# V6 car diesel engine with clutch

**Who and why**
- A car maker needs a V6 turbodiesel for a large saloon, mounted lengthwise.
- Drivers want long motorway range and smooth pull, so the cylinders must fire at even intervals.

**Targets**
- 60,000 engines a year
- Under 2.5 litres, for the tax class
- 114 kW at 4,000 rpm and 310 Nm
- Clutch holds at least 370 Nm
- Dry mass with clutch: 200 kg at most
- Room: 800 mm wide, 640 mm high, 570 mm long, including pipes and clutch
- Works cost: 2,600 euros at most

**Loads and duty**
- Gas pressure peaks at 160 bar
- Long runs at full load
- Under-bonnet air from -30 to 120 °C, with oil, coolant and road salt

**Must fit**
- Gearbox face to the gearbox drawing: five M12 bolts and two 14 mm dowels in the upper part
- Gearbox input shaft: 23-tooth spline of about 24 mm, with a 15 mm pilot end
- Release bearing that can push 9 mm; overtravel must not harm the clutch
- Starter with a module 2 pinion, its axis 155.5 mm from the crank axis
- Car's coolant lines: 30 mm hose at the left, 28 mm pipe at the right, 19 mm heater line

**Service and handling**
- Oil filter changed from above, with nothing else removed
- The engine hangs level from a workshop hoist

**Supplied by others**
- Turbocharger, manifolds, starter, engine mounts and wiring

**The maker**
- An engine works with foundry, machine shop and assembly line
- Its lathes swing 300 mm
- Money for large cored casting tools is short, so each extra set must be justified

## Design

## What the brief asks of the structure

Six cylinders of 78.3 mm bore and 86.4 mm stroke give 2,496 cm³. At 160 bar, each piston takes 16 N/mm² × 4,815 mm² = 77 kN. That load sizes the crank train. Even firing means one cylinder every 120° of crank.

## Decisions

**1. Banks at 90°.** The filter, injection pump and exhaust return valve need a place, and the vee is free. At 90° the inner edges of the two decks stand 246 mm apart. At 60° the same banks would leave 118 mm, and the pump's foot alone takes 132 mm. The price is width: 726 mm over the pipes, which the car allows.

**2. Split crankpins.** With a common pin for two rods, a 90° engine fires at 90° and 150° in turn. I set the two pins of each throw 30° apart. Their centres are then 2 × 43.2 × sin 15° = 22.4 mm apart, so 50 mm pins overlap by 27.6 mm and need no web between them. The rods stay close, and the banks are offset by only 22 mm.

**3. Short iron block.** The cylinders stand 88 mm apart and share 9.7 mm of iron between bores. Water between them would need two full walls and a longer engine. An aluminium block would be lighter but would need liners; iron meets the mass limit and costs less.

**4. Rods and pistons for 77 kN.**
- The rod's shank has about 310 mm² at its narrowest, so it carries about 250 MPa, against a yield of at least 650 MPa for quenched and tempered 42CrMo4; fatigue is still to be worked out.
- The crankpin shell carries 77,000 / (50 × 16) = 96 MPa, so I buy sputtered shells.
- The 26 mm piston pin bears on about 32 mm of aluminium boss in all, at about 90 MPa. This is the tightest place in the train: A356 loses over half its strength by 200 °C, so the pistons must change to an alloy such as AlSi12CuNiMg.

**5. One head for both banks.** Handed heads would need a second set of cored tools. One casting, turned end for end on the right bank, keeps its inlet side toward the vee. Both ends therefore carry bosses, and unused openings are plugged. Eight M10 bolts of class 12.9 hold each head. At about 42 kN each, the four round a cylinder clamp with roughly twice the gas load. But their 18 mm washers then press on the A356 with about 280 MPa, above its yield of about 200, so washers and seats must widen.

**6. Two belt-driven camshafts, two geared ones.** Each cylinder has four valves, lifted 7.5 mm by bucket tappets. A 48-tooth pulley is 121 mm across, and the two shafts of a head are 54 mm apart, so four pulleys cannot stand side by side. The belt turns the inlet shafts from a 24-tooth crank pulley, and equal 27-tooth gears turn the exhaust shafts. A second belt drives the injection pump at camshaft speed.

**7. Built-up camshafts.** One-piece shafts would need several forgings. Plain bars with joined lobes need one lobe and one gear for all four, set to their angles at joining.

**8. A wide, shallow sump.** The pan's floor is 177 mm below the crank. The cast upper sump spreads sideways over the pan and completes the gearbox face. The filter stands upright in the vee with its cap on top, so it sets the height: 577 mm.

**9. Single-mass flywheel.** The wheel is 299.5 mm across. Its 146-tooth ring has a 292 mm pitch circle, which leaves 9.5 mm to the starter's axis for the pinion. The wheel is one mass and the clutch disc has no damper springs. That is cheap and short, but passes the engine's torque pulses to the gearbox.

**10. Clutch.** The facings run from 155 to 240 mm, with a mean friction radius of 100 mm. With 6.8 kN and a friction of 0.3, two faces hold 2 × 0.3 × 6,800 × 0.100 = 410 Nm. A ring behind the diaphragm's finger tips catches the release bearing after 7.5 mm. As the facings wear, a sprung ramp ring takes up the gap at the pivot.

## Making the pieces

- **Block:** sand-cast iron with cores, then milled, bored and honed. It needs draft, core prints and machining stock.
- **Heads:** A356, cast with cores. Seats and guides are cut in one set-up.
- **Crankshaft, rods and rod caps:** forged 42CrMo4, with drafted sides.
- **Pistons:** gravity die-cast, in AlSi12CuNiMg instead of the model's A356; the inside must draw downward.
- **Sump, seal carriers, filter housing, breather neck:** die-cast A380 with even walls and few slides.
- **Lobes, gears, pulleys, clutch hub:** sintered steel. The volume pays for the press tools, and the shapes must press along one axis.
- **Cam covers, belt guard, filter cap:** moulded PA6-GF30 with draft.
- **Clutch cover and pan:** drawn DC01, pierced after drawing.
- **Diaphragm:** spring steel, blanked and dished in a quench press.
- **Pipes:** bent steel tube, fixed in the block with retaining compound, which saves brackets. The heater and bow pipes are stainless.

**Bought:** bearing shells, piston rings, seals, head gaskets, tappets, injectors, glow plugs, belts, idlers, damper, all pumps, exhaust return valve, filter cartridge, hose clips and standard metric screws.

## Order of assembly

1. Lay shells and crankshaft, with its chain wheel, into the block; bolt on the main caps.
2. Insert pistons with rods from above; fit rod caps from below.
3. Fit oil pump and pipe, chain, seal carriers, sump and pan.
4. Build up the heads; fit gaskets, heads and bolts.
5. Lay in each geared pair of camshafts together, then the caps.
6. Fit injectors, glow plugs, cam covers, and the parts in the vee.
7. Fit pipes, pulleys, idlers, both belts and the damper.
8. Bolt on the flywheel, then the disc and the riveted clutch cover, tightened crosswise.

## Check against the brief

| Target | Verdict |
|---|---|
| Under 2.5 litres | Met: 2,496 cm³ |
| Even firing | Met: every 120° |
| 114 kW, 310 Nm | To be tested |
| 160 bar | To be tested, the piston bosses first, in the new alloy |
| Long full-load runs | To be tested |
| Clutch 370 Nm | To be tested: 410 Nm by calculation |
| 200 kg | Met: 177.5 kg |
| 800 × 640 × 570 mm | Met: 726 × 577 × 510 mm |
| Gearbox, starter and coolant fits | To be tested in a trial fit; the sizes agree |
| Release overtravel | To be tested: the bearing lands after 7.5 mm, but four spokes of 2 mm sheet must then hold it, and their stress over the last 1.5 mm has yet to be calculated |
| Heat, cold and salt | To be tested; the bare outer screws need a zinc-flake coat, and the filter's NBR seal must become FKM, which here and in the other seals must be a low-temperature grade, as ordinary FKM stiffens at about -20 °C |
| Filter from above | Met: its cap is the engine's highest point, with nothing over it; the manifolds from others must keep clear |
| Hoist | Two eyes, at the rear of the vee and the front of the right head; level hang to be tested |
| 300 mm lathes | Missed: the finished wheel is 299.5 mm, which leaves its raw casting only 0.25 mm of stock on the radius. The rim must shrink to 284 mm before release, so that with 3 mm of stock all round the casting measures 290 mm and swings even if it comes out of the sand oversize; this costs a little inertia, and the model still has the 299.5 mm wheel |
| 60,000 a year | Not shown: cycle times must be added up |
| Motorway range | To be tested: fuel use at cruising speed |
| 2,600 euros | Not costed, which must be done before release; served by one head casting, the iron block, common lobes and the plain flywheel |

**Weak spots still open**
- The clutch reaches 410 Nm only if the diaphragm leaves the quench press dished by 4.6 mm. A flat spring would not clamp.
- The crank journals end in square corners, which raise the stress there. They need rolled fillets, and fatigue tests must cover them.
- The rigid disc and single-mass flywheel may let the gearbox rattle at low speed. If a drive shows it, a sprung disc must replace the rigid one.
- The belts have no front cover yet, and the sump has no dipstick, which must be added. Running belts can draw in a hand, so the open front can't stay: a moulded cover must enclose both belts before the engine runs, at the price of a mould and part of the 60 mm of length to spare.

design.py (build123d, millimetres) builds the pieces and their assembly, and ends with product, the parts list, where each made piece names the folder of its shop programs. Its other words: bodies: what moves as one, the first standing still; joins: how the copies of a body hold; joints: a tree, each at 0 in the pose drawn; holds_by: the pair that keeps a setting, or hand, or load; stops: copies that meet at the end of a range; loops: pins that close a linkage; couples: gears, screws, belts and cables; followers: pushed along until they touch; springs: their two ends; cables: drawn only; order: each copy with the way it comes from, and how far; show: about six seconds of the product at work; stands: false if it is held, hung or bolted down; mounted: what a wall, door or bench holds; hosted: borne by the machine named in part_of; bends: pressed aside as the other moves; part_of: the larger machine; in_place: wound, tied or threaded where it sits; yearly: how many are made in a year; spec: the ratings, loads, sizes and flows of such a product. Part 1 of 3:

FILE: design.py
"""90 degree V6 diesel of 2.5 litres, with flywheel and clutch. The crank lies along y, and the gearbox face is y = 0."""
from collections import namedtuple
from math import acos, asin, atan2, cos, degrees, pi, radians, sin, sqrt, tan

from build123d import *


ADD, CUT, KEEP = Mode.ADD, Mode.SUBTRACT, Mode.INTERSECT
UP = (Align.CENTER, Align.CENTER, Align.MIN)
HOME, FLIP = Pos(0, 0, 0), Rot(0, 180, 0)
THREAD_PITCH = {6: 1, 8: 1.25, 10: 1.5, 12: 1.75, 14: 2, 16: 2}

# A machined feature: face, drill, flat (flat floor), jig (pointed floor), ream, bore, tap or groove.
# A seat's z points out of the metal. The size is a diameter, or a face's width, length and cutter.
Cut = namedtuple("Cut", "name kind seats size depth")


def polar(r, angle):
    return r * cos(radians(angle)), r * sin(radians(angle))


def circle_of(r, count, first=0):
    return [polar(r, first + 360 * k / count) for k in range(count)]


def grid(xs, ys):
    return [(x, y) for x in xs for y in ys]


def box(x0, x1, y0, y1):
    return [(x0, y0), (x1, y0), (x1, y1), (x0, y1)]


def mirrored(points):
    return points + [(-x, y) for x, y in reversed(points)]


def on(place, spots):
    return [place * Pos(*spot) for spot in spots]


def within(places, seats, rise=0):
    return [place * seat * Pos(0, 0, rise) for place in places for seat in seats]


def level(z):
    return Pos(0, 0, z)


def under(z):
    """Looks down, with x mirrored."""
    return level(z) * FLIP


def rear(y):
    """Looks toward the gearbox."""
    return Pos(0, y, 0) * Rot(90, 0, 0)


def front(y):
    """Looks toward the belts, with x mirrored."""
    return rear(y) * FLIP


def aimed(start, end):
    """The seat of a hole from start to end."""
    return Plane(start, z_dir=Vector(start) - Vector(end)).location


def prism(place, points, height, r=0, taper=0, mode=ADD):
    with BuildSketch(Plane(place)) as sketch:
        Polygon(*points, align=None)
        if r:
            fillet(sketch.vertices(), r)
    extrude(sketch.sketch, height, taper=taper, mode=mode)


def rounded(corners):
    """An outline from its corners (x, y, radius)."""
    with BuildSketch(mode=Mode.PRIVATE) as s:
        Polygon(*(c[:2] for c in corners), align=None)
        for x, y, r in (c for c in corners if c[2]):
            fillet(s.vertices().sort_by_distance((x, y, 0))[0], r)
    return s.sketch


def pad(x0, x1, half, height, taper):
    """A drafted boss that is long in x, with round ends."""
    with BuildPart() as p:
        for z in (0, height):
            with BuildSketch(Plane(Pos((x0 + x1) / 2, 0, z))):
                SlotCenterToCenter(x1 - x0 - 2 * half, 2 * (half - z * tan(radians(taper))))
        loft(ruled=True)
    return p.part


def boss(seats, d, height, taper=0, mode=ADD):
    with Locations(*seats):
        if taper:
            Cone(d / 2, d / 2 - height * tan(radians(taper)), height, align=UP, mode=mode)
        else:
            Cylinder(d / 2, height, align=UP, mode=mode)


def turned(points, arc=360):
    """A round part from its (radius, z) outline."""
    with BuildPart() as p:
        with BuildSketch(Plane.XZ):
            Polygon(*points, align=None)
        revolve(axis=Axis.Z, revolution_arc=arc)
    return p.part


def pressing(corners, t):
    """One side of a round pressed sheet: all that lies within the section (radius, z, corner radius), grown by t."""
    with BuildPart() as p:
        with BuildSketch(Plane.XZ):
            add(rounded(corners))
            if t:
                offset(amount=t)
            split(bisect_by=Plane.YZ)
        revolve(axis=Axis.Z)
    return p.part


def pressed(section, t, outline):
    with BuildPart() as p:
        add(pressing(section, t))
        add(pressing(section, 0), mode=CUT)
        extrude(outline, 100, mode=KEEP)
    return p.part


def ring(bore, outside, width, arc=360):
    return turned(box(bore / 2, outside / 2, 0, width), arc)


def stepped(start, *steps):
    """A round bar from z = start, with a (diameter, end) for each step."""
    ends = [start, *(z for _, z in steps)]
    return turned([(0, start), *((d / 2, z) for k, (d, _) in enumerate(steps) for z in ends[k:k + 2]), (0, ends[-1])])


def tube(points, d, bend, wall=0):
    with BuildPart() as p:
        with BuildLine() as path:
            FilletPolyline(*points, radius=bend)
        with BuildSketch(Plane(aimed(*points[:2]))):
            Circle(d / 2)
            if wall:
                Circle(d / 2 - wall, mode=CUT)
        sweep(path=path.wire())
    return p.part


def pointed(d, depth):
    """A hole that ends in a drill's point of 118 degrees."""
    return turned([(0, 3), (d / 2, 3), (d / 2, -depth), (0, -depth - 0.3 * d)])


def removed(cut):
    """The metal that one cut takes away, about its seat."""
    if cut.kind == "face":
        w, length, cutter = cut.size
        with BuildPart() as p:
            prism(HOME, box(-w / 2, w / 2, -length / 2, length / 2), cut.depth, cutter / 2)
        return p.part
    if cut.kind == "tap":
        pitch = THREAD_PITCH[cut.size]
        return stepped(3, (cut.size, -cut.depth), (cut.size - pitch, -cut.depth - 3 * pitch))
    if cut.kind == "jig":
        return pointed(cut.size, cut.depth)
    if cut.kind == "groove":
        return stepped(0, (cut.size, -cut.depth))
    if cut.kind == "ream":
        return stepped(3, (cut.size, -cut.depth)) + pointed(cut.size - 0.3, cut.depth + 0.5)
    return stepped(3, (cut.size, -cut.depth))


def machine(cuts):
    add([seat * shape for cut in cuts for shape in [removed(cut)] for seat in cut.seats], mode=CUT)


def machined(blank, cuts):
    with BuildPart() as p:
        add(blank)
        machine(cuts)
    return p.part


# ---------------------------------------------------------------- crank train
CRANK_HEIGHT = 177
BORE, THROW, CYLINDER_PITCH = 78.3, 43.2, 88
DECK, ROD_LENGTH, CROWN = 250, 158, 49
MAIN_D, MAIN_W, MAIN_BORE, BULKHEAD = 65, 22, 70, 19
PIN_D, PIN_W, BIG_END, ROD_W = 50, 18, 53, 17.7
WRIST_D, WRIST_L, SMALL_END, EYE_W = 26, 60, 29, 24
PLAY, PRESS, BOND = 0.05, 0.05, 0.25  # the last is the gap for retaining compound
THRUST_R = 41  # the flanges of the second main bearing
NOTCH, NOTCH_Y = 3, 5  # locates a bearing shell
MAINS = [44 + CYLINDER_PITCH * k for k in range(4)]
MIDDLE = {-1: 165, 1: 187}  # the left and the right bank along the crank
BANK = {-1: Pos(0, MIDDLE[-1]) * Rot(0, -45, 0), 1: Pos(0, MIDDLE[1]) * Rot(0, 0, 180) * Rot(0, -45, 0)}  # z up the bore, x to the vee
ROW = [-CYLINDER_PITCH, 0, CYLINDER_PITCH]
POSE = 60  # the crank's angle after cylinder 1 has fired
FIRING_ORDER = (1, 4, 3, 6, 2, 5)
Cyl = namedtuple("Cyl", "side y phase pin")  # phase: crank degrees since it fired; pin: its crankpin's angle from +x


def cylinder(n):
    side, phase = 1 if n <= 3 else -1, POSE - 120 * FIRING_ORDER.index(n)
    return Cyl(side, MIDDLE[side] - ROW[(n - 1) % 3], phase, 90 - 45 * side + phase)


CYLINDERS = [cylinder(n) for n in range(1, 7)]
FLANGE_D, FLANGE_END, NOSE_D, SHOULDER, SEAT_D, SEAT_FLAT, NOSE_END = 85, -6, 40, 352, 34, 14, 402
WEB_R, WEIGHT_R, WEB_DRAFT, PIN_STOCK = 32, 76, 3.5, 0.45
WEB_FALL = 130 * tan(radians(WEB_DRAFT))  # over a height of 130
FLYWHEEL_BOLTS = circle_of(30, 8)


def nearest_main(c):
    return min(MAINS, key=lambda y: abs(y - c.y))


def crank_web(c, ridge=0):
    """A web with its counterweight. The face toward the rod stays as forged, drafted from the height of the pin; the forging has a ridge on the other."""
    way, (x, z) = c.side, polar(THROW, c.pin)
    inner, outer = c.y + way * PIN_W / 2, nearest_main(c) - way * MAIN_W / 2
    with BuildPart() as p:
        with BuildSketch(Plane(rear(c.y) * Rot(0, 0, c.pin))):
            with BuildLine():
                flank = Line(polar(WEIGHT_R, 115), Vector(THROW, 0) + Vector(polar(WEB_R, 60)))
                mirror(flank, Plane.XZ)
                ThreePointArc(flank @ 1, (THROW + WEB_R, 0), ((flank @ 1).X, -(flank @ 1).Y))
                ThreePointArc(flank @ 0, (-WEIGHT_R, 0), polar(WEIGHT_R, -115))
            make_face()
        extrude(amount=40, both=True)
        back = outer + way * (ridge - WEB_FALL * bool(ridge))
        side_view = [(inner, z), (inner + way * WEB_FALL, z + 130), (back, 130), (outer + way * ridge, 0), (back, -130), (inner + way * WEB_FALL, z - 130)]
        prism(Plane.YZ.offset(-100).location, side_view, 200, mode=KEEP)
    return p.part


def crankpin(c):
    """Each throw is split into two pins 30 degrees apart, which run into each other between the rods. The end is drafted from the height of the other pin."""
    other = min((o for o in CYLINDERS if o.side != c.side), key=lambda o: abs(o.y - c.y))
    start, end, z = c.y + c.side * (PIN_W / 2 + 4), other.y + c.side * PIN_W / 2, polar(THROW, other.pin)[1]
    with BuildPart() as p:
        boss([rear(c.y + 20) * Pos(*polar(THROW, c.pin))], PIN_D + 2 * PIN_STOCK, 40)
        side_view = [(end, z), (end + c.side * WEB_FALL, z + 130), (start, 130), (start, -130), (end + c.side * WEB_FALL, z - 130)]
        prism(Plane.YZ.offset(-100).location, side_view, 200, mode=KEEP)
    return p.part


CRANK_CUTS = [
    Cut("ends", "face", [rear(FLANGE_END), front(NOSE_END)], (130, 124, 63), 5),
    Cut("centre", "drill", [rear(FLANGE_END)], 8, 10),
    Cut("flywheel bolts", "tap", on(rear(FLANGE_END), FLYWHEEL_BOLTS), 10, 19),
    Cut("damper bolt", "tap", [front(NOSE_END)], 16, 47),
    Cut("pulley flat", "face", on(front(SHOULDER), [(0, SEAT_FLAT + 10)]), (60, 20, 16), NOSE_END - SHOULDER + 1),
    Cut("journal oil holes", "drill", on(level(MAIN_D / 2), grid([0], MAINS)), 6, MAIN_D + 1),
    Cut("oil ways", "drill", [aimed((x, c.y, z), (0, nearest_main(c), 0)) for c in CYLINDERS for x, z in [polar(THROW + PIN_D / 2 + 2, c.pin)]], 6, 77)]


def make_crankshaft():
    with BuildPart() as p:
        add([part(c) for c in CYLINDERS for part in (crankpin, crank_web)])
        for y in MAINS:
            boss([rear(y + MAIN_W / 2)], MAIN_D - PLAY, MAIN_W)
        add(front(0) * stepped(FLANGE_END, (FLANGE_D, MAINS[0] - MAIN_W / 2)))
        add(front(0) * stepped(MAINS[-1] + MAIN_W / 2, (NOSE_D, SHOULDER), (SEAT_D - PLAY, NOSE_END)))
        for c in CYLINDERS:
            add(rear(c.y + PIN_W / 2) * Pos(*polar(THROW, c.pin)) * ring(PIN_D - PLAY, PIN_D + 2, PIN_W), mode=CUT)
        machine(CRANK_CUTS)
    return p.part


ROD_BOLTS, ROD_BOSS, ROD_HALF, FORGE_DRAFT = [(-32, 0), (32, 0)], 22, 38.5, 6
BIG_END_CUTS = [
    Cut("big end faces", "face", [rear(-ROD_W / 2), front(ROD_W / 2)], (110, 84, 40), 4),
    Cut("big end", "bore", [rear(-ROD_W / 2)], BIG_END, ROD_W + 1),
    Cut("joint", "face", [under(0)], (120, 44, 40), 4),
    Cut("notch", "flat", on(under(0), [(-BIG_END / 2, NOTCH_Y)]), NOTCH, NOTCH)]
ROD_CUTS = BIG_END_CUTS + [
    Cut("eye faces", "face", on(rear(-EYE_W / 2), [(0, ROD_LENGTH)]) + on(front(EYE_W / 2), [(0, ROD_LENGTH)]), (60, 60, 40), 4),
    Cut("eye", "bore", on(rear(-EYE_W / 2), [(0, ROD_LENGTH)]), SMALL_END, EYE_W + 1),
    Cut("bolts", "tap", on(under(0), ROD_BOLTS), 8, 16)]
ROD_CAP_CUTS = BIG_END_CUTS + [
    Cut("bolts", "drill", on(under(0), ROD_BOLTS), 8.4, ROD_BOSS + 4),
    Cut("bolt seats", "flat", on(level(ROD_BOSS + 8), ROD_BOLTS), 14, 8)]


def rod_forging(cap=False):
    """Half of it is drawn from the parting plane, and mirrored."""
    with BuildPart() as p:
        boss([rear(0)], 70, 10, FORGE_DRAFT)
        prism(rear(0), box(-50, 50, -50, -1.5), 10, mode=CUT)
        prism(rear(0), box(-ROD_HALF, ROD_HALF, -2.5, ROD_BOSS + 2), 10, 3, FORGE_DRAFT)
        if not cap:
            prism(rear(0), mirrored([(30, 15), (15, 55), (13, ROD_LENGTH)]), 8, 2, FORGE_DRAFT)
            prism(rear(-8) * FLIP, mirrored([(8.5, 46), (7, ROD_LENGTH - 26)]), 4.5, 5, 20, CUT)
            boss(on(rear(0), [(0, ROD_LENGTH)]), 42, EYE_W / 2 + 1, FORGE_DRAFT)
            boss(on(rear(0), [(0, ROD_LENGTH)]), SMALL_END - 5, EYE_W / 2 + 1, -FORGE_DRAFT, CUT)
        boss([rear(0)], BIG_END - 5, 10, -FORGE_DRAFT, CUT)
        mirror(about=Plane.XZ)
    return p.part


def make_rod():
    return machined(rod_forging(), ROD_CUTS)


def make_rod_cap():
    return machined(rod_forging(cap=True), ROD_CAP_CUTS)


PISTON_D, LAND_D, SKIRT, GROOVE_D = 78.12, 77.7, 24, 70  # cold; the skirt grows 0.1 more than the bore
GROOVES, GROOVE_W = (CROWN - 12, CROWN - 19, CROWN - 25), 2  # lower flanks
BOWL = [(0, CROWN - 12.5), (16, CROWN - 12.5), (19, CROWN - 9.5), (19.5, CROWN)]  # for a compression of 18.5
CLIP_D, CLIP_W = 28, 1.3
PISTON_CUTS = [Cut("pin bore", "bore", [rear(-PISTON_D / 2)], WRIST_D, PISTON_D + 1),
               Cut("clip grooves", "groove", [rear(-WRIST_L / 2 - 0.2 - CLIP_W), front(WRIST_L / 2 + 0.2 + CLIP_W)], CLIP_D, CLIP_W),
               Cut("oil ring drains", "jig", [aimed((way * 30, 0, 15), (way * 36, 0, GROOVES[-1] + 1)) for way in (-1, 1)], 2, 11)]


def piston_room():
    with BuildPart() as p:
        boss([level(-SKIRT - 3)], 70, SKIRT + 19, 3)
        for way in (0, 180):
            with BuildSketch(Plane(Rot(0, 0, way) * rear(-EYE_W / 2 - 1))):
                with BuildLine():
                    lower = CenterArc((0, 0), 19, 185, 170)
                    Polyline(lower @ 1, (22, 30), (-22, 30), lower @ 0)
                make_face()
            extrude(amount=30, mode=CUT)
        prism(level(-SKIRT - 3), box(-27, 27, -EYE_W / 2 - 3, EYE_W / 2 + 3), SKIRT + 27, 6, 2)
    return p.part


def make_piston():
    with BuildPart() as p:
        add(turned([(0, -SKIRT), (PISTON_D / 2, -SKIRT), (PISTON_D / 2, GROOVES[-1]), (LAND_D / 2, GROOVES[-1]), (LAND_D / 2, CROWN), *reversed(BOWL)]))
        add(piston_room(), mode=CUT)
        add([level(z) * ring(GROOVE_D, BORE + 1, GROOVE_W) for z in GROOVES], mode=CUT)
        machine(PISTON_CUTS)
    return p.part


WRIST_BORE, PIN_GROUND = 13, WRIST_D - 0.03


def make_piston_pin():
    return ring(WRIST_BORE, PIN_GROUND, WRIST_L)


MAIN_BOLTS, MAIN_CAP_H = [(-45, 0), (45, 0)], 52
REGISTER_W, REGISTER_H = 112, 10  # a seat in the block takes the cap's side load
MAIN_CAP_CUTS = [
    Cut("joint", "face", [HOME], (160, 44, 40), 4),
    Cut("back", "face", [under(-MAIN_CAP_H)], (160, 44, 40), 4),
    Cut("bolts", "drill", on(HOME, MAIN_BOLTS), 13, MAIN_CAP_H + 1),
    Cut("notch", "flat", [Pos(-MAIN_BORE / 2, NOTCH_Y)], NOTCH, NOTCH),
    Cut("register", "face", on(level(-REGISTER_H - 1), grid((-REGISTER_W / 2 - 10, REGISTER_W / 2 + 10), [0])), (20, 48, 16), REGISTER_H + 4),
    Cut("oil pump", "tap", [under(-MAIN_CAP_H)], 8, 10),
    Cut("sides", "face", on(rear(-BULKHEAD / 2), [(0, -MAIN_CAP_H / 2)]) + on(front(BULKHEAD / 2), [(0, -MAIN_CAP_H / 2)]), (190, 80, 63), 3),
    Cut("bearing", "bore", [rear(-BULKHEAD / 2)], MAIN_BORE, BULKHEAD + 1)]


def main_cap_casting():
    with BuildPart() as p:
        prism(rear(0), box(-58, 58, -MAIN_CAP_H - 2, 2), BULKHEAD / 2 + 1.5, 3, 2)
        boss([rear(0)], MAIN_BORE - 4, BULKHEAD, -2, CUT)
        mirror(about=Plane.XZ)
    return p.part


def make_main_cap():
    return machined(main_cap_casting(), MAIN_CAP_CUTS)


# ---------------------------------------------------------------- block
RAIL, WIDE = -62, 77
FRONT, VALLEY, CARRIER_FACE, GALLERY, END = 340, 180, 9, 113, 153
HEAD_BOLTS = grid((-58, 58), (-132, -44, 44, 132))
WATER_HOLES = grid((-33, 33), (-128, -44, 44, 128))
DOWELS, OIL_FEED, OIL_DRAIN = grid([-67], (-88, 88)), (64, -144), (-65, -144)
SUMP_BOLTS = grid((-119, 119), (40, 100, 160, 240, 320))
CARRIER_SCREWS = grid((-68, 68), (-48, 22))
RISER, FILTER, STUB, EGR, EYE_FOOT, SENDER, HEATER, BOW = (66, MAINS[0]), (62, 122), (80, 29), (-2, 55), (-38, 43), (-60, 45), (-30, 95), (101, 78)  # in the valley
FILTER_SCREWS, FILTER_INLET, EGR_SCREWS = grid([0], (-54, 54)), (0, -19), grid([0], (-29, 29))
PUMP_SCREWS = grid((-56, 56), (215, 305))
IDLERS, WATER_PUMP, WATER_PUMP_SCREWS = [(-62, 75), (62, 75)], (0, 148), [(-42, 0), (42, 0)]
WATER_PUMP_PLACE = front(FRONT) * Pos(*WATER_PUMP) * Rot(0, 0, 35)  # turned, so that its screws miss the right head's oil feed
VALLEY_SCREWS = [*within(on(level(VALLEY), [FILTER]), on(HOME, FILTER_SCREWS)), *within(on(level(VALLEY), [EGR]), on(HOME, EGR_SCREWS)), *on(level(VALLEY), [EYE_FOOT, *PUMP_SCREWS])]
BELL = [(-152, RAIL - 2), (-152, -52), (-176, -51), (-176, -25), (-152, -23), (-152, 5), (-149, 43), (-141, 70), (-118, 104), (-112, 130), (-99, 137), (-50, 177), (-26, 197), (54, 196), (63, 177), (83, 168),
        (105, 134), (131, 130), (139, 122), (172, 118), (181, 104), (191, 44), (199, 5), (188, RAIL - 2)]
BELL_RECESS = [(-142, -80), (-142, 40), (-105, 105), (-96, 131), (-52, 167), (-34, 160), (-9, 182), (7, 182), (12, 189), (33, 189), (38, 170), (73, 168), (82, 139), (101, 127), (128, 124), (136, 116), (156, 110),
               (147, 89), (157, 50), (155, 22), (110, 0), (110, -80)]
BELL_POCKET = [(-11, 131), (-11, 173), (33, 173), (36, 165), (54, 165), (54, 146), (77, 144), (81, 137), (100, 125), (127, 122), (135, 114), (152, 108), (145, 89), (151, 63), (110, 63), (70, 112)]
BELL_WEB = [(164, 52), (155, 86), (163, 96), (200, 100), (220, 0), (204, 0), (191, 14), (176, 23), (176, 50)]  # set back from the band that the gearbox bears on
BELL_HOLES = {12: [(-21, 185), (48, 181), (161, 19), (-163, 32), (-109, 119)], 14: [(168, 106), (-160, 14)], 16: [(-39, 171), (94, 148), (171, 40), (-172, -38)]}
BOW_D = 22
HEATER_D, HEATER_SEAT, RIGHT_STUB_D = 19, 38, 28
STARTER, STARTER_D, BANK_BOSS = (153, -28), 76, (-151, 98)
RIGHT_PORT = BANK[1] * Pos(-70, ROW[2], 170) * Rot(0, -90, 0)
HOSE_PORT = BANK[-1] * Pos(-70, 0, 202) * Rot(0, -90, 0)
LEFT_PORT = Pos(-185, 334, 149) * Rot(0, -90, 0)
BOW_PORT = Pos(*BOW, 198)
OIL_LINK = (RISER[0], 158)
HEAD_FEEDS = [bank * aimed((*OIL_FEED, DECK), (76, OIL_FEED[1], 80)) for bank in BANK.values()]
EARS, BELL_FIXTURE = [Pos(140, 28.5, 52), Pos(-200, 326, 122)], on(rear(10), [(-128, -20), (-128, 15), (136, 22)])  # hold the block while it is machined


def decks(spots):
    return within(BANK.values(), on(level(DECK), spots))


BLOCK_CUTS = [
    Cut("fixture holes", "drill", EARS + BELL_FIXTURE, 6.5, 12),
    Cut("sump rail", "face", [under(RAIL) * Pos(-20, 170)], (440, 410, 80), 2.2),
    Cut("cap seats", "face", on(under(0), grid([0], MAINS)), (REGISTER_W + 0.02, 44, 20), REGISTER_H + 1),
    Cut("thrust faces", "face", on(under(THRUST_R + 2), [(0, MAINS[1] + way * (BULKHEAD / 2 + 12)) for way in (-1, 1)]), (2 * THRUST_R + 24, 24, 20), THRUST_R + REGISTER_H + 3),
    Cut("main bolts", "tap", within(on(under(0), grid([0], MAINS)), on(HOME, MAIN_BOLTS)), 12, 22),
    Cut("notches", "flat", on(under(0), [(-MAIN_BORE / 2, y + NOTCH_Y) for y in MAINS]), NOTCH, NOTCH),
    Cut("sump bolts", "tap", on(under(RAIL), SUMP_BOLTS), 8, 16),
    Cut("oil pipe seat", "flat", [Pos(*RISER, -REGISTER_H) * FLIP], 14 + BOND, REGISTER_H + 12),
    Cut("gearbox face", "face", [rear(0) * Pos(10, 65)], (450, 330, 80), 2.2),
    Cut("carrier face", "face", [rear(CARRIER_FACE)], (176, 160, 20), 4),
    Cut("gearbox bolts", "tap", on(rear(0), BELL_HOLES[12]), 12, 14),
    Cut("dowel sleeves", "ream", on(rear(0), BELL_HOLES[14]), 14, 18),
    Cut("gearbox bosses", "flat", on(rear(0), BELL_HOLES[16]), 16, 12),
    Cut("bank boss", "drill", on(rear(4), [BANK_BOSS]), 16, 12),
    Cut("front face", "face", [front(FRONT) * Pos(0, 55)], (216, 280, 40), 2.2),
    Cut("carrier screws", "tap", on(rear(CARRIER_FACE), CARRIER_SCREWS) + on(front(FRONT), CARRIER_SCREWS), 6, 13),
    Cut("idler bolts", "tap", on(front(FRONT), IDLERS), 10, 19.5),
    Cut("water pump screws", "tap", on(WATER_PUMP_PLACE, WATER_PUMP_SCREWS), 6, 13),
    Cut("water pump seat", "bore", on(front(FRONT), [WATER_PUMP]), 40, 24),
    Cut("oil gallery", "drill", on(rear(10), [(0, GALLERY)]) + on(front(FRONT), [(0, GALLERY)]), 13.8, 166),
    Cut("oil link", "flat", on(rear(10), [OIL_LINK]), 13.8, 96),
    Cut("plug seats", "ream", on(rear(10), [(0, GALLERY), OIL_LINK]) + on(front(FRONT), [(0, GALLERY)]), 14, 6.5),
    Cut("main bearings", "bore", [rear(MAINS[0] - 11), front(MAINS[-1] + 11)], MAIN_BORE, CYLINDER_PITCH + 22),
    Cut("valley", "face", [Pos(0, 190, VALLEY)], (146, 346, 20), 3),
    Cut("filter pad", "face", [Pos(FILTER[0], 139, VALLEY)], (66, 100, 20), 24),  # both pads keep 5 of wall to the bow pipe's seat
    Cut("filter screw pad", "face", [Pos(57, 80, VALLEY)], (55, 70, 20), 24),
    Cut("stub pad", "face", [Pos(78, 30, VALLEY)], (34, 30, 20), 24),

    Cut("valley screws", "tap", VALLEY_SCREWS, 8, 19),
    Cut("sender", "tap", on(level(VALLEY), [SENDER]), 12, 16),
    Cut("filter inlet", "flat", [Pos(*FILTER, VALLEY) * Pos(*FILTER_INLET)], 10, 24),
    Cut("stub seat", "flat", on(level(VALLEY), [STUB]), 22 + BOND, 10),
    Cut("turbo oil return", "jig", on(level(VALLEY), [STUB]), 10, 132),
    Cut("heater pipe seat", "flat", on(level(VALLEY), [HEATER]), HEATER_D + BOND, HEATER_SEAT + 2),
    Cut("bow pipe seat", "flat", [BOW_PORT], BOW_D + BOND, 14),
    Cut("deck", "face", decks([(0, 0)]), (190, 340, 80), 4),
    Cut("cylinders", "bore", decks(grid([0], ROW)), BORE, 148),
    Cut("head bolts", "tap", decks(HEAD_BOLTS), 10, 32),
    Cut("water holes", "drill", decks(WATER_HOLES), 8, 14),
    Cut("dowels", "ream", decks(DOWELS), 6, 8),
    Cut("oil riser", "jig", [Pos(*RISER) * FLIP], 12, OIL_LINK[1]),
    Cut("filter outlet", "jig", [aimed((*FILTER, VALLEY), (0, FILTER[1], GALLERY)) * level(5)], 10, 96),
    Cut("bearing feeds", "jig", on(under(MAIN_BORE / 2), grid([0], MAINS)), 6, GALLERY - MAIN_BORE / 2),
    Cut("head feeds", "jig", HEAD_FEEDS, 10, 120),
    Cut("head feed ends", "jig", within(HEAD_FEEDS, [level(-120)]), 8, 50),
    Cut("head drains", "jig", decks([OIL_DRAIN]), 10, 138),
    Cut("head drain ends", "jig", within(decks([OIL_DRAIN]), [level(-138)]), 8, 40),
    Cut("left pipe seat", "jig", [LEFT_PORT], 30 + BOND, 14),
    Cut("right stub seat", "jig", [RIGHT_PORT], RIGHT_STUB_D + BOND, 14),
    Cut("nipple seat", "ream", [HOSE_PORT], 16, 19)]


def bank_casting():
    with BuildPart() as p:
        prism(level(60), box(-59, 59, 4 - END, END - 4), DECK - 60, 8)
        prism(level(DECK - 12), box(-73, 76, -END, END), 14, 5)
        boss(on(level(130), HEAD_BOLTS), 24, DECK - 130)
        for way in (-1, 1):
            prism(level(60), box(-73, 76, *sorted((way * 135, way * (END - 4)))), DECK - 66, 3)
            for x0, x1 in ((-73, -57), (-44, -37), (37, 44), (57, 76)):
                prism(level(60), box(x0, x1, *sorted((way * 140, way * END))), DECK - 66, 3)
    return p.part


def water_jacket():
    """A rib at each end parts it, so that the coolant must rise on the inner side, cross the head, and come down on the outer."""
    with BuildPart() as p:
        prism(level(150), box(-53, 53, -141, 141), DECK - 162, 40)
        boss(on(level(140), grid([0], ROW)), 92, DECK, mode=CUT)
        boss(on(level(140), HEAD_BOLTS), 22, DECK, mode=CUT)
        prism(level(140), box(4, 12, -END, END), DECK, mode=CUT)
        boss([Pos(49, 0, 166) * Rot(0, 90, 0)], 22, 18)
    return p.part


def coolant_core():
    """The heater pipe takes the return from the car into the rear chamber, and a bore leads it to the pump's eye. Two lanes lead from the impeller to the jackets.
    The side pipes are the outlets. Thermostat and oil cooler are left to the car's hoses"""
    with BuildPart() as p:
        prism(rear(318), mirrored([(43, 127), (86, 170)]), 168, 4)
        prism(rear(312), box(-19, 19, 120, 180), 170, mode=CUT)
        prism(rear(323), box(-34, 34, 127, 170), 10, 4)
        boss(on(rear(316), [WATER_PUMP]), 28, 180)
        prism(rear(144), box(-20, 16, 131, 170), 12, 4)
        prism(rear(144), [(-8, 127), (-8, 170), (-86, 170), (-43, 127)], 110, 4)
        add([bank * water_jacket() for bank in BANK.values()])
        boss([seat * FLIP for seat in VALLEY_SCREWS], 20, 28, mode=CUT)
        boss([Pos(*HEATER, VALLEY) * FLIP], HEATER_D + 11, HEATER_SEAT, mode=CUT)
        boss(on(rear(FRONT + 3), [WATER_PUMP]), 36, 30)
        boss([BOW_PORT * level(-25)], 16, 30)
        add(RIGHT_PORT * stepped(-20, (33, -12), (RIGHT_STUB_D - 4, 4)))
        boss([LEFT_PORT * level(-36)], 26, 40)
        boss([LEFT_PORT * Pos(0, 0, -24) * Rot(90, 0, 0)], 18, 32)
    return p.part


def crankcase_core():
    with BuildPart() as p:
        with BuildSketch(Plane(rear(FRONT - 8))):
            Circle(100)
            Polygon(*mirrored([(110, -110), (109, RAIL), (107, -44), (100, 0)]), align=None)
        extrude(amount=FRONT - 26)
        for y in MAINS:
            prism(rear(y + BULKHEAD / 2), box(-120, 120, -REGISTER_H, 120), BULKHEAD, mode=CUT)
        prism(rear(MAINS[1] + BULKHEAD / 2 + 1.5), box(-THRUST_R - 1, THRUST_R + 1, -REGISTER_H, THRUST_R + 1), BULKHEAD + 3, mode=CUT)
        boss(on(rear(FRONT), IDLERS), 22, FRONT - MAINS[-1], mode=CUT)
        for y, d in ((20, 96), (FRONT + 4, 76)):
            boss([rear(y)], d, 16)
            prism(rear(y), box(-d / 2, d / 2, -110, 0), 16)
        boss([rear(FRONT)], MAIN_BORE - 3, FRONT - 10)
        add([bank * Pos(0, y) * stepped(82, (BORE + 1.2, 103), (BORE - 3, DECK + 4)) for bank in BANK.values() for y in ROW])
        for seat in decks([OIL_DRAIN]):
            prism(seat * level(50 - DECK), box(-6, 6, -5, 5), 32, 2)
    return p.part


def block_casting():
    with BuildPart() as p:
        boss(on(rear(16), [STARTER]), STARTER_D + 32, 18)
        prism(rear(16), box(0, 220, -100, RAIL - 2), 18, mode=CUT)
        prism(rear(16), BELL, 18, 4)
        prism(rear(10), BELL_RECESS, 14, 4, mode=CUT)
        prism(rear(8), BELL_WEB, 12, 3, mode=CUT)
        boss(on(rear(20), [STARTER]), STARTER_D, 24, mode=CUT)
        boss(on(rear(6), [STARTER]), STARTER_D + 12, 10, mode=CUT)
        for d, spots in BELL_HOLES.items():
            boss(on(rear(16), spots), d + 12, 18)
        prism(rear(23), [(60, 57), (161, 57), (160, 116), (131, 128), (103, 131), (83, 160), (60, 160)], 9, 4)
        prism(rear(FRONT + 2), mirrored([(130, RAIL - 2), (130, -50), (113, -44), (107, 0), (107, 25), (95, VALLEY - 3)]), FRONT - 8, 3)
        prism(rear(11), box(-80, 80, RAIL - 2, 70), 4, 4)
        prism(level(VALLEY - 5), box(-72, 94, 14, FRONT), 7, 6)
        boss(on(level(RAIL), SUMP_BOLTS), 20, 26, 3)
        boss(on(rear(FRONT), CARRIER_SCREWS), 18, 8)
        add([bank * bank_casting() for bank in BANK.values()])
        prism(rear(18.5), BELL_POCKET, 15, 4, mode=CUT)
        boss(on(rear(18), [BANK_BOSS]), 30, 14, 2)
        boss(on(front(FRONT - 6), [(-120, -53), (120, -53), (-150, 130)]), 16, LEFT_PORT.position.Y + 25 - FRONT)  # feet, level with the pipe's boss
        for ear in EARS:
            prism(ear, box(-9, 9, -17, 6.5), -10, 3)
        boss([BOW_PORT * level(-24)], 34, 24)
        boss([RIGHT_PORT * level(-14)], 42, 14)
        boss([HOSE_PORT * level(-14)], 28, 14)
        boss([LEFT_PORT * level(-44)], 38, 44)
        boss([LEFT_PORT * Pos(0, 0, -24) * Rot(90, 0, 0)], 34, 22)
        add([coolant_core(), crankcase_core()], mode=CUT)
    return p.part


def make_block():
    return machined(block_casting(), BLOCK_CUTS)


REAR_SEAL, FRONT_SEAL, CARRIER_T, SEAL_W = 100, 55, 6, 10


def carrier_cuts(seal):
    return [Cut("joint", "face", [under(0)], (200, 180, 63), 2), Cut("foot", "face", [rear(RAIL) * Pos(0, 4)], (190, 24, 20), 4),
            Cut("seal seat", "bore", [level(SEAL_W)], seal, SEAL_W + 1), Cut("screws", "drill", on(level(CARRIER_T), CARRIER_SCREWS), 6.6, CARRIER_T + 1)]


def carrier_casting(seal):
    with BuildPart() as p:
        prism(level(-0.5), mirrored([(78, RAIL - 0.7), (78, 30), (30, 66)]), CARRIER_T + 0.5, 4, 3)
        boss([HOME], seal + 12, SEAL_W, 3)
        boss([level(-0.5)], seal - 2, SEAL_W + 0.5, -3, CUT)
    return p.part


def make_carrier(seal):
    return machined(carrier_casting(seal), carrier_cuts(seal))


# ---------------------------------------------------------------- heads: one casting, turned end for end on the right bank
HEAD_H, CAM_X = 136, 27
GASKET_T, FLOOR, TAPPET_TOP = 1.2, 70, 112
HEAD = {side: bank * level(DECK + GASKET_T) for side, bank in BANK.items()}
VALVE_TILT, VALVE_Y, PORT_D, PORT_Z, SEAT_RING, GUIDE_D, STEM_D, TAPPET_D = 4, 17.5, 21, 32, 28, 10, 6, 30
SPRING_SEAT, SPRING_TOP, STEM_TIP, SEAT_TOP = 62, 99, 106, 8  # along the valve
CAM_D, CAM_SEAL, TOWERS, TOWER_W, CAM_CAP_H = 22, 36, (-128, -44, 44, 128), 14, 18
CAM_CAP_SCREWS, COVER_SCREWS = grid((-43, 0, 43), [0]), grid((-74.5, 74.5), (-110, 0, 110))
GEAR_Y, GEAR_W = 140, 9.8
RAIL_X, RAIL_Z = 38.5, 102  # two oil rails pass the tappets and feed the cam bearings; oil comes up round a head bolt
A_SCREWS, B_SCREWS, END_BOSS = [(52, 98), (78, 122)], [(52, 100), (68, 122)], (-51, 96)
CORE_PLUG, OUTLET, OUTLET_SCREWS = (-11, 35), (26, 55), [(0, -23), (0, 23)]
END_A, END_B = rear(-END), front(END)
INLET_FACE = Pos(103, 0, 73) * Rot(0, 45, 0)
EXHAUST_FACE = Pos(-WIDE, 0, 40) * Rot(0, -90, 0)
STUDS = on(EXHAUST_FACE, grid((-23, 23), ROW))
GLOW_PLUGS = on(INLET_FACE, grid([-10], ROW))
INLET_SIDE = Pos(118, -106, 52) * Rot(0, 135, 0)  # the upright wall of the first inlet port, from its top
VALVE_YS = [y + dy for y in ROW for dy in (-VALVE_Y, VALVE_Y)]


def end_b(spots):
    return on(END_B, [(-x, z) for x, z in spots])


def valve_seat(way, y):
    """The foot of a valve's axis: way is 1 for an inlet and -1 for an exhaust valve."""
    return Pos(way * CAM_X, y, HEAD_H) * Rot(0, way * VALVE_TILT, 0) * level(-HEAD_H)


VALVE_SEATS = [valve_seat(way, y) for way in (1, -1) for y in VALVE_YS]
CAM_AXES = grid((-CAM_X, CAM_X), [HEAD_H])
END_PLUGS = on(END_A, [END_BOSS]) + end_b([END_BOSS])
HEAD_CUTS = [
    Cut("fire face", "face", [under(0)], (200, 350, 80), 4),
    Cut("head bolts", "drill", on(under(0), HEAD_BOLTS), 11.5, FLOOR + 3),
    Cut("water holes", "drill", on(under(0), WATER_HOLES), 8, 14),
    Cut("dowels", "ream", [Pos(*spot) * FLIP for spot in DOWELS], 6.2, 8),
    Cut("drain", "drill", [Pos(*OIL_DRAIN) * FLIP], 10, FLOOR + 8),
    Cut("nozzles", "drill", on(under(0), grid([0], ROW)), 7.5, 26),
    Cut("cover face", "face", [level(HEAD_H)], (210, 350, 80), 4),
    Cut("gear slot", "face", [Pos(0, GEAR_Y, HEAD_H - 31)], (120, GEAR_W + 0.2, 8), 32),
    Cut("bolt seats", "flat", on(level(HEAD_H), HEAD_BOLTS), 18.5, HEAD_H - FLOOR),
    Cut("cap screws", "tap", within(on(level(HEAD_H), grid([0], TOWERS)), on(HOME, CAM_CAP_SCREWS)), 6, 15),
    Cut("cover screws", "tap", on(level(HEAD_H), COVER_SCREWS), 6, 13),
    Cut("injector wells", "flat", on(level(TAPPET_TOP), grid([0], ROW)), 12, TAPPET_TOP - 20),
    Cut("injectors", "tap", on(level(TAPPET_TOP), grid([0], ROW)), 14, 24),
    Cut("seat rings", "bore", [seat * FLIP for seat in VALVE_SEATS], SEAT_RING, SEAT_TOP),
    Cut("tappet bores", "bore", within(VALVE_SEATS, [level(TAPPET_TOP)]), TAPPET_D, TAPPET_TOP - SPRING_SEAT),
    Cut("guides", "ream", within(VALVE_SEATS, [under(PORT_Z)]), GUIDE_D, SPRING_SEAT + 3 - PORT_Z),
    Cut("ends", "face", on(END_A, [(20, 65)]) + end_b([(20, 65)]), (260, 190, 80), 4),
    Cut("cam bearings", "ream", on(END_A, CAM_AXES) + end_b(CAM_AXES), CAM_D, 119),
    Cut("cam seals", "bore", on(END_A, CAM_AXES) + end_b(CAM_AXES), CAM_SEAL, 8),
    Cut("end screws", "tap", on(END_A, A_SCREWS) + end_b(B_SCREWS) + within(end_b([OUTLET]), on(HOME, OUTLET_SCREWS)), 6, 15),
    Cut("end plugs", "tap", END_PLUGS, 10, 11.5),
    Cut("water ports", "bore", on(END_A, [CORE_PLUG]) + end_b([OUTLET]), 24, 12),
    Cut("exhaust face", "face", [EXHAUST_FACE], (84, 290, 40), 4),
    Cut("studs", "tap", STUDS, 8, 18),
    Cut("inlet face", "face", [INLET_FACE * Pos(8, 0)], (70, 290, 40), 4),
    Cut("manifold screws", "tap", on(INLET_FACE, grid([16], ROW)), 6, 12),
    Cut("glow plugs", "tap", GLOW_PLUGS, 8, 24),
    Cut("glow plug bores", "jig", within(GLOW_PLUGS, [level(-27)]), 6.5, 68),
    Cut("glow plug tips", "jig", within(GLOW_PLUGS, [level(-95)]), 4.5, 23),
    Cut("cam feed", "jig", [aimed((CAM_X - 2, TOWERS[0], HEAD_H - 9), (*HEAD_BOLTS[4], 30))], 7, 96),
    Cut("bearing feeds", "jig", [aimed((way * CAM_X, y, HEAD_H - 9), (way * RAIL_X, y, RAIL_Z)) for way, y in grid((1, -1), TOWERS)[1:]], 3, 27)]


def water_spine():
    """It runs between the inlet and the exhaust ports, widens above them, and washes each injector's boss all round."""
    with BuildPart() as p:
        prism(rear(124), mirrored([(4, 12), (4, 38), (16, 47), (16, 56)]), 248, 2)
        boss(on(HOME, grid([0], ROW)), 19, FLOOR, mode=CUT)
        boss(VALVE_SEATS, GUIDE_D + 8, FLOOR, mode=CUT)
    return p.part


def head_cores():  # ports and water room
    with BuildPart() as p:
        for way, leaving in ((1, [(62, PORT_Z), (110, PORT_Z + 48)]), (-1, [(-WIDE - 5, PORT_Z)])):
            port = tube([(x, 0, z) for x, z in [(way * 17.2, -4), (way * 19.7, PORT_Z), *leaving]], PORT_D, 16)
            add([Pos(0, y) * port for y in VALVE_YS])
        rooms = [[(-42, 10), (39, 10), (39, 20), (8, 20), (8, 60), (-42, 60)], *[box(-42, 42, 10, 60)] * 2, [(-39, 10), (42, 10), (42, 60), (4, 60), (4, 20), (-39, 20)]]
        for y, room in zip(TOWERS, rooms):
            prism(rear(y + 7), room, 14, 4)
        boss(within(end_b([OUTLET]), on(level(-23), OUTLET_SCREWS[:1])), 14, 12, mode=CUT)  # keeps the lower screw hole dry
        add(water_spine())
        prism(rear(124), box(-48, -34, 47, 57), 254, 4)
        boss([seat * level(-24) for seat in on(END_A, [CORE_PLUG]) + end_b([OUTLET])], 20, 28)
    return p.part


def cam_chamber():
    with BuildPart() as p:
        prism(level(FLOOR + 1), box(-67, 67, 8 - END, END - 8), HEAD_H, 6)
        prism(level(FLOOR), box(-46, 46, -END, END), TAPPET_TOP - FLOOR, mode=CUT)
        for y in TOWERS:
            prism(level(FLOOR), box(-49, 49, y - TOWER_W / 2, y + TOWER_W / 2), HEAD_H + 2, 3, mode=CUT)
        prism(level(FLOOR), box(-49, 49, GEAR_Y - 10, END), HEAD_H + 2, mode=CUT)
        boss(within(VALVE_SEATS, [level(SPRING_SEAT + 2)]), TAPPET_D - 4, 52)
        for y in VALVE_YS:  # a tunnel under each pair of tappets vents both wells, and drains them to the low side
            prism(Pos(-50, y) * Plane.YZ.location, box(-6, 6, FLOOR - 3, FLOOR + 13), 100, 4)
        boss(on(rear(TOWERS[-1] + 3), grid((-RAIL_X, RAIL_X), [RAIL_Z])), 8, 2 * TOWERS[-1] + 9)
        boss([aimed((RAIL_X, TOWERS[0], RAIL_Z), (0, TOWERS[0], RAIL_Z)) * FLIP], 7, 2 * RAIL_X)
        boss(on(rear(END + 4), CAM_AXES), CAM_D - 4, 2 * END + 8)
        boss([seat * level(-6) for seat in on(END_A, CAM_AXES) + end_b(CAM_AXES)], CAM_SEAL - 4, 10)
    return p.part


def recess(end, outline, depth, lean=0):
    """A cast hollow in an end of the head. Its floor lies so deep at the fire face, and leans in from there."""
    with BuildPart() as p:
        prism(end * level(-depth) * Rot(-lean, 0, 0), box(-200, 200, -20, 200), 80)
        prism(end * level(-40), outline, 45, 4, mode=KEEP)
    return p.part


def head_casting():
    face_a, face_b = END_A * level(-12), END_B * level(-12)
    with BuildPart() as p:
        prism(level(-2), box(-75, 75, 3 - END, END - 3), HEAD_H + 4, 5)
        prism(level(-2), box(-WIDE, WIDE, -END - 2, END + 2), 7, 5)
        prism(level(HEAD_H - 8), box(-80, 80, -END - 2, END + 2), 10, 5)
        add([recess(END_A, box(-56, 65, 5, 61), 12), recess(END_A, [(13, 61), (13, 40), (42, 12), (42, 61)], 6, 17), recess(END_A, box(-41, 41, 68, 107), 12)], mode=CUT)
        add([recess(END_B, box(-2, 80, 5, 60), 11), recess(END_B, box(-0.5, 36, 16, 60), 6, 17), recess(END_B, box(-43, -9, 5, 44), 12), recess(END_B, box(-6, 41, 66, 88), 12)], mode=CUT)
        prism(EXHAUST_FACE * level(-4), box(-33, 33, -122, 122), 6, 6)
        for y in ROW:
            prism(rear(y + 33), [(70, 6), (WIDE, 11), (118, 52), (82, 88), (70, 88)], 66)
        prism(INLET_FACE * level(-8), box(-26, 26, -122, 122), 10, 5)
        boss([INLET_SIDE * Pos(13, 0, -2)], 18, 13, 3)
        boss([INLET_SIDE * Pos(38, 0, -2)], 16, 15, 3)
        boss(on(level(HEAD_H - 22), COVER_SCREWS), 13, 20)
        for face, way, screws in ((face_a, 1, A_SCREWS), (face_b, -1, B_SCREWS)):
            boss(on(face, CAM_AXES), 48, 14, 2)
            boss(on(face * level(-8), [(way * x, z) for x, z in [*screws, END_BOSS]]), 20, 22, 2)
        for rib in ([(-75, 0), (-56, 0), (-56, 23), (-58, 25), (-58, HEAD_H), (-63, HEAD_H), (-63, 23), (-75, 23)], box(65, 75, 0, 100)):
            prism(face_a, rib, 14)
        boss([Pos(52, 17 - END, 4)], 24, 58)
        boss(on(face_a, [CORE_PLUG]), 42, 14, 2)
        prism(face_a * Pos(*CORE_PLUG), box(-26, 26, 0, 15), 14, 4, 2)
        prism(face_b, box(-B_SCREWS[0][0], -END_BOSS[0], 88, 106), 14, 2)
        prism(face_b, box(-9, -2, 0, 76), 14, 2)
        prism(face_b, box(36, 75, 24, 64), 7, 4, 5)
        prism(face_b * level(-6), [(-43, 0), (-43, 53), (-51, 53), (-76, 28), (-86, 22), (-86, 3), (-76, 0)], 20, 2)
        boss([end_b([OUTLET])[0] * level(-12)], 38, 14, 2)
        boss(within(end_b([OUTLET]), on(level(-12), OUTLET_SCREWS)), 16, 14, 2)
        prism(level(HEAD_H + 2), box(-100, 100, -170, 170), 40, mode=CUT)
        add([head_cores(), cam_chamber()], mode=CUT)
    return p.part


def make_head():  # without swirl ports
    return machined(head_casting(), HEAD_CUTS)


def head_gasket_sketch():  # as it lies bolted down, with its beads pressed flat
    with BuildSketch() as s:
        RectangleRounded(2 * WIDE, 2 * END, 5)
        for spots, d in ((grid([0], ROW), 79.5), (HEAD_BOLTS, 11), (WATER_HOLES, 8), (DOWELS, 6.6), ([OIL_DRAIN], 10)):
            with Locations(*spots):
                Circle(d / 2, mode=CUT)
        SlotCenterPoint((61, -138), OIL_FEED, 6, mode=CUT)
    return s.sketch


CAM_CAP, CAM_CAP_W = mirrored([(49, -0.4), (49, CAM_CAP_H)]), TOWER_W - 2  # narrower than its tower, which guides the gear
CAM_CAP_CUTS = [Cut("joint", "face", [under(0)], (140, 44, 40), 2), Cut("screws", "drill", on(under(0), CAM_CAP_SCREWS), 6.6, CAM_CAP_H + 1),
                Cut("bearings", "bore", on(rear(-CAM_CAP_W / 2), grid((-CAM_X, CAM_X), [0])), CAM_D, CAM_CAP_W + 1)]


def cam_cap_blank():
    with BuildPart() as p:
        prism(rear(CAM_CAP_W / 2), CAM_CAP, CAM_CAP_W, 0.4)
        boss(on(rear(CAM_CAP_W / 2), grid((-CAM_X, CAM_X), [0])), CAM_D - 1, CAM_CAP_W, mode=CUT)
    return p.part


def make_cam_cap():
    return machined(cam_cap_blank(), CAM_CAP_CUTS)


# ---------------------------------------------------------------- valve gear: built-up camshafts on bucket tappets
BASE_R, NOSE_R, LIFT, LOBE_W, LOBE_ANGLE = 16, 6, 7.5, 10, 60
SHAFT_D, HUB_BORE, CAM_FLAT = CAM_D - PLAY, CAM_D - 0.1, 8.5
INLET_D, EXHAUST_D, COLLET_GROOVE, GROOVE_ROOT = 26, 24, (99.5, 102), 5.3
SPRING_OD, SPRING_WIRE, SPRING_FREE = 22, 2.8, 45
OPEN = BASE_R + LIFT - NOSE_R  # from the shaft to the centre of the nose
Valve = namedtuple("Valve", "side way seat lobe lift")


def valve(way, c, dy):
    """Inlet lobes peak 480 and exhaust lobes 240 crank degrees after firing; the exhaust camshafts turn backward."""
    seat = HEAD[c.side] * valve_seat(way, -c.side * (c.y - MIDDLE[c.side]) + dy)
    past = (c.phase - 360 - 120 * way + 360) % 720 / 2 - 180
    lobe = seat * level(HEAD_H) * Rot(0, c.side * way * past, 0) * rear(LOBE_W / 2)
    return Valve(c.side, way, seat, lobe, max(OPEN * cos(radians(past)) + NOSE_R - BASE_R, 0))


VALVES = [valve(way, c, dy) for way in (1, -1) for c in CYLINDERS for dy in (-VALVE_Y, VALVE_Y)]
POSED_LIFT = max(v.lift for v in VALVES)


def valve_outline(d):
    r, root, (low, high) = STEM_D / 2 - PLAY / 2, GROOVE_ROOT / 2, COLLET_GROOVE
    return [(0, 1), (d / 2, 1), (d / 2, 15.5 - d / 2), (10, 5.5), (5, 8.5), (r + 0.2, 14), (r, 14), (r, low), (root, low), (root, high), (r, high), (r, STEM_TIP), (0, STEM_TIP)]


def make_valve(d):
    return turned(valve_outline(d))


RETAINER = [(4.2, 97), (8, 97), (8, SPRING_TOP), (11, SPRING_TOP), (11, 101.5), (8, 104), (5.4, 104)]

def make_retainer():
    return turned(RETAINER)


def make_valve_spring(lift):
    return ring(SPRING_OD - 2 * SPRING_WIRE, SPRING_OD, SPRING_TOP - SPRING_SEAT - lift)


def make_lobe(bore=HUB_BORE):
    """A three-arc cam with its nose toward -y."""
    step = BASE_R - NOSE_R
    k = (OPEN ** 2 - step ** 2) / (2 * (step - OPEN * cos(radians(LOBE_ANGLE))))
    centre, nose = Vector(polar(-k, LOBE_ANGLE - 90)), Vector(0, -OPEN)
    with BuildPart() as p:
        with BuildSketch():
            with BuildLine():
                heel = CenterArc((0, 0), BASE_R, 90, LOBE_ANGLE - 180)
                flank = TangentArc(heel @ 1, nose + (nose - centre).normalized() * NOSE_R, tangent=heel % 1)
                TangentArc(flank @ 1, (0, -BASE_R - LIFT), tangent=flank % 1)
                mirror(about=Plane.YZ)
            make_face()
            Circle(bore / 2, mode=CUT)
        extrude(amount=LOBE_W)
    return p.part


def gear_sketch(module, teeth, backlash):
    """Involute teeth of 20 degrees, the first on +x."""
    pitch = module * teeth / 2
    base, root, tip = pitch * cos(radians(20)), pitch - 1.25 * module, pitch + module

    def half(r):
        involute = [tan(a) - a for a in (radians(20), acos(min(base / r, 1)))]
        return degrees((pi * module / 2 - backlash) / (2 * pitch) + involute[0] - involute[1])

    with BuildSketch() as s:
        with BuildLine(mode=Mode.PRIVATE) as tooth:
            for way in (-1, 1):
                ThreePointArc(*(polar(r, way * half(r)) for r in (root, pitch, tip)))
            Line(polar(tip, -half(tip)), polar(tip, half(tip)))
            Line(polar(root, half(root)), polar(root, 360 / teeth - half(root)))
        make_face([edge.rotate(Axis.Z, 360 * k / teeth) for k in range(teeth) for edge in tooth.edges()])
    return s.sketch


def make_cam_gear(bore=HUB_BORE):
    with BuildPart() as p:
        extrude(gear_sketch(2, CAM_X, 0.15), GEAR_W)
        boss([HOME], bore, GEAR_W, mode=CUT)
    return p.part


PULLEY_RECESS = (40, 104)
PULLEY_W, BELT_W, BELT_PITCH, CAM_TEETH = 29, 25, 8, 48  # belt drive
CAM_START, EXHAUST_CAM_L, CAM_BAR = 29, 280, 22.225
CAM_L = {-1: SHOULDER + 2 * PULLEY_W - 1 - CAM_START, 1: SHOULDER + PULLEY_W - 1 - CAM_START}


def camshaft_cuts(side):
    """The left inlet camshaft also drives the injection pump, and the right one the vacuum pump."""
    length = CAM_L[side]
    cuts = [Cut("pulley flat", "face", [front(CAM_FLAT) * Pos(0, SHOULDER - CAM_START + 35)], (50, 70, 12), 4), Cut("pulley bolt", "tap", [level(length)], 10, 25)]
    return cuts + [Cut("pump slot", "face", [front(-12)], (5.2, 17, 5), 24)] * (side == 1)


def make_inlet_camshaft(side):
    return machined(stepped(0, (SHAFT_D, CAM_L[side])), camshaft_cuts(side))


def make_exhaust_camshaft():
    return stepped(0, (SHAFT_D, EXHAUST_CAM_L))


def pulley_radius(teeth):
    return teeth * BELT_PITCH / (2 * pi) - 0.7


def flatted_bore(d, flat, height):
    with BuildPart() as p:
        boss([HOME], d, height)
        prism(HOME, box(-d, d, flat + PLAY, d), height, mode=CUT)
    return p.part


def make_pulley(teeth, bore, flat):
    """For an HTD 8M toothed belt; the large ones have a web with windows."""
    r = pulley_radius(teeth)
    with BuildPart() as p:
        with BuildSketch():
            Circle(r)
            with PolarLocations(r, teeth):
                SlotOverall(6.6, 4.8, mode=CUT)
            if teeth == CAM_TEETH:
                with PolarLocations(36, 5):
                    Circle(11, mode=CUT)
        extrude(amount=PULLEY_W)
        if teeth == CAM_TEETH:
            add(ring(*PULLEY_RECESS, PULLEY_W - 8), mode=CUT)
        add(flatted_bore(bore, flat, PULLEY_W), mode=CUT)
    return p.part


FLANGE_T = 1.5


def belt_flange_sketch():  # one on each side of a pulley keeps its belt on
    with BuildSketch() as s:
        Circle(66)
        Circle(CAM_D / 2 + 0.1, mode=CUT)
        with Locations((0, CAM_FLAT + 2.2)):
            Rectangle(CAM_D, 4)
    return s.sketch


SPROCKET_R, SPROCKET_W, SPROCKET_Y, SPROCKET_BORE, OIL_PUMP_Z = 27, 7, 323, NOSE_D - PRESS, -124  # for a chain of 52 links


def make_sprocket(bore=SPROCKET_BORE):
    with BuildPart() as p:
        with BuildSketch():
            Circle(SPROCKET_R)
            with PolarLocations(SPROCKET_R, 21):
                Circle(2.7, mode=CUT)
            Circle(bore / 2, mode=CUT)
        extrude(amount=SPROCKET_W)
    return p.part


# ---------------------------------------------------------------- covers and what is screwed to the heads
SEAL_T, SEAL_FREE, COVER_WALL, COVER_FLANGE = 1.5, 1.9, 3, 4  # feet round the screws set the gasket's squeeze
GROMMET_D, GROMMET_Z, INJECTOR_TOP = 22, 48.5, 196
STEP_L = 10  # at end A the dome stops short, and a low step covers the camshafts' ends


def dome_sketch():
    with BuildSketch(mode=Mode.PRIVATE) as s:
        with BuildLine():
            Polyline((-64, 31), (-68, -20), (68.5, -20), (66, 40))
            ThreePointArc((66, 40), (5, 47), (-64, 31))
        make_face()
        fillet(s.vertices().filter_by_position(Axis.Y, 1, 60), 26)
    return s.sketch


def hood(profile, y0, y1, r, inset):
    """A length of the cover, about the level of the camshafts; its ends are drafted and rounded."""
    with BuildPart() as p:
        with BuildSketch(Plane(rear(END))):
            add(profile)
            if inset:
                offset(amount=-inset)
        extrude(amount=2 * END)
        prism(level(-5), box(-90, 90, y0 + inset, y1 - inset), 70, taper=3, mode=KEEP)
        prism(level(-30), box(-90, 90, -END, END), 30 + SEAL_T - inset, mode=CUT)
        fillet([e for e in p.edges() if abs(e.center().Y - (y0 + y1) / 2) > 5 and e.center().Z > 5], r - inset)
    return p.part


def cover_form(inset):
    step = rounded([(-54, -20, 0), (54, -20, 0), (50, 28, 10), (-50, 28, 10)])
    return hood(dome_sketch(), 2 + STEP_L - END, END - 2, 7, inset) + hood(step, 2 - END, 36 - END, 4, inset)


def cam_arches(d, y0=END - 8, y1=END):
    with BuildPart() as p:
        boss(within([HOME, Rot(0, 0, 180)], on(rear(y1), grid((-CAM_X, CAM_X), [0]))), d, y1 - y0)
    return p.part


def make_cam_cover():
    with BuildPart() as p:
        add(cover_form(0))
        prism(level(SEAL_T), box(-80, 80, -END, END), COVER_FLANGE, 5, 2)
        add(cam_arches(CAM_SEAL + 2 * (SEAL_T + COVER_WALL), END - 6))
        prism(level(SEAL_T), box(-90, 90, -END, END), 70, taper=1.5, mode=KEEP)
        add([cover_form(COVER_WALL), cam_arches(CAM_SEAL + 2 * SEAL_T, END - 12, END + 1)], mode=CUT)
        boss(on(level(GROMMET_Z - 5), grid([0], ROW)), GROMMET_D + 7, 5, 3)
        boss(on(level(GROMMET_Z - 13.5), grid([0], ROW)), GROMMET_D + 0.2, 15, 0.7, CUT)
        boss(on(HOME, COVER_SCREWS), 9, SEAL_T)
        boss(on(HOME, COVER_SCREWS), 6.6, 7, mode=CUT)
    return p.part


def make_cover_gasket():
    with BuildPart() as p:
        add(cam_arches(CAM_SEAL + 2 * SEAL_FREE, END - 6))
        prism(HOME, box(-90, 90, -END, END), 30, mode=KEEP)
        prism(HOME, box(-81, 81, -END, END), SEAL_FREE, 5)
        prism(HOME, box(-66, 66, 6 - END, END - 6), SEAL_FREE, 5, mode=CUT)
        add(cam_arches(CAM_SEAL, END - 9, END + 1), mode=CUT)
        boss(on(HOME, COVER_SCREWS), 9.2, SEAL_FREE, mode=CUT)
    return p.part


NECK, NECK_T, NECK_L, NECK_BORE, NECK_EYE, NECK_POST, POST_H = (31, 132), 5, 40, 52, (25, 210), (39, 80), 19
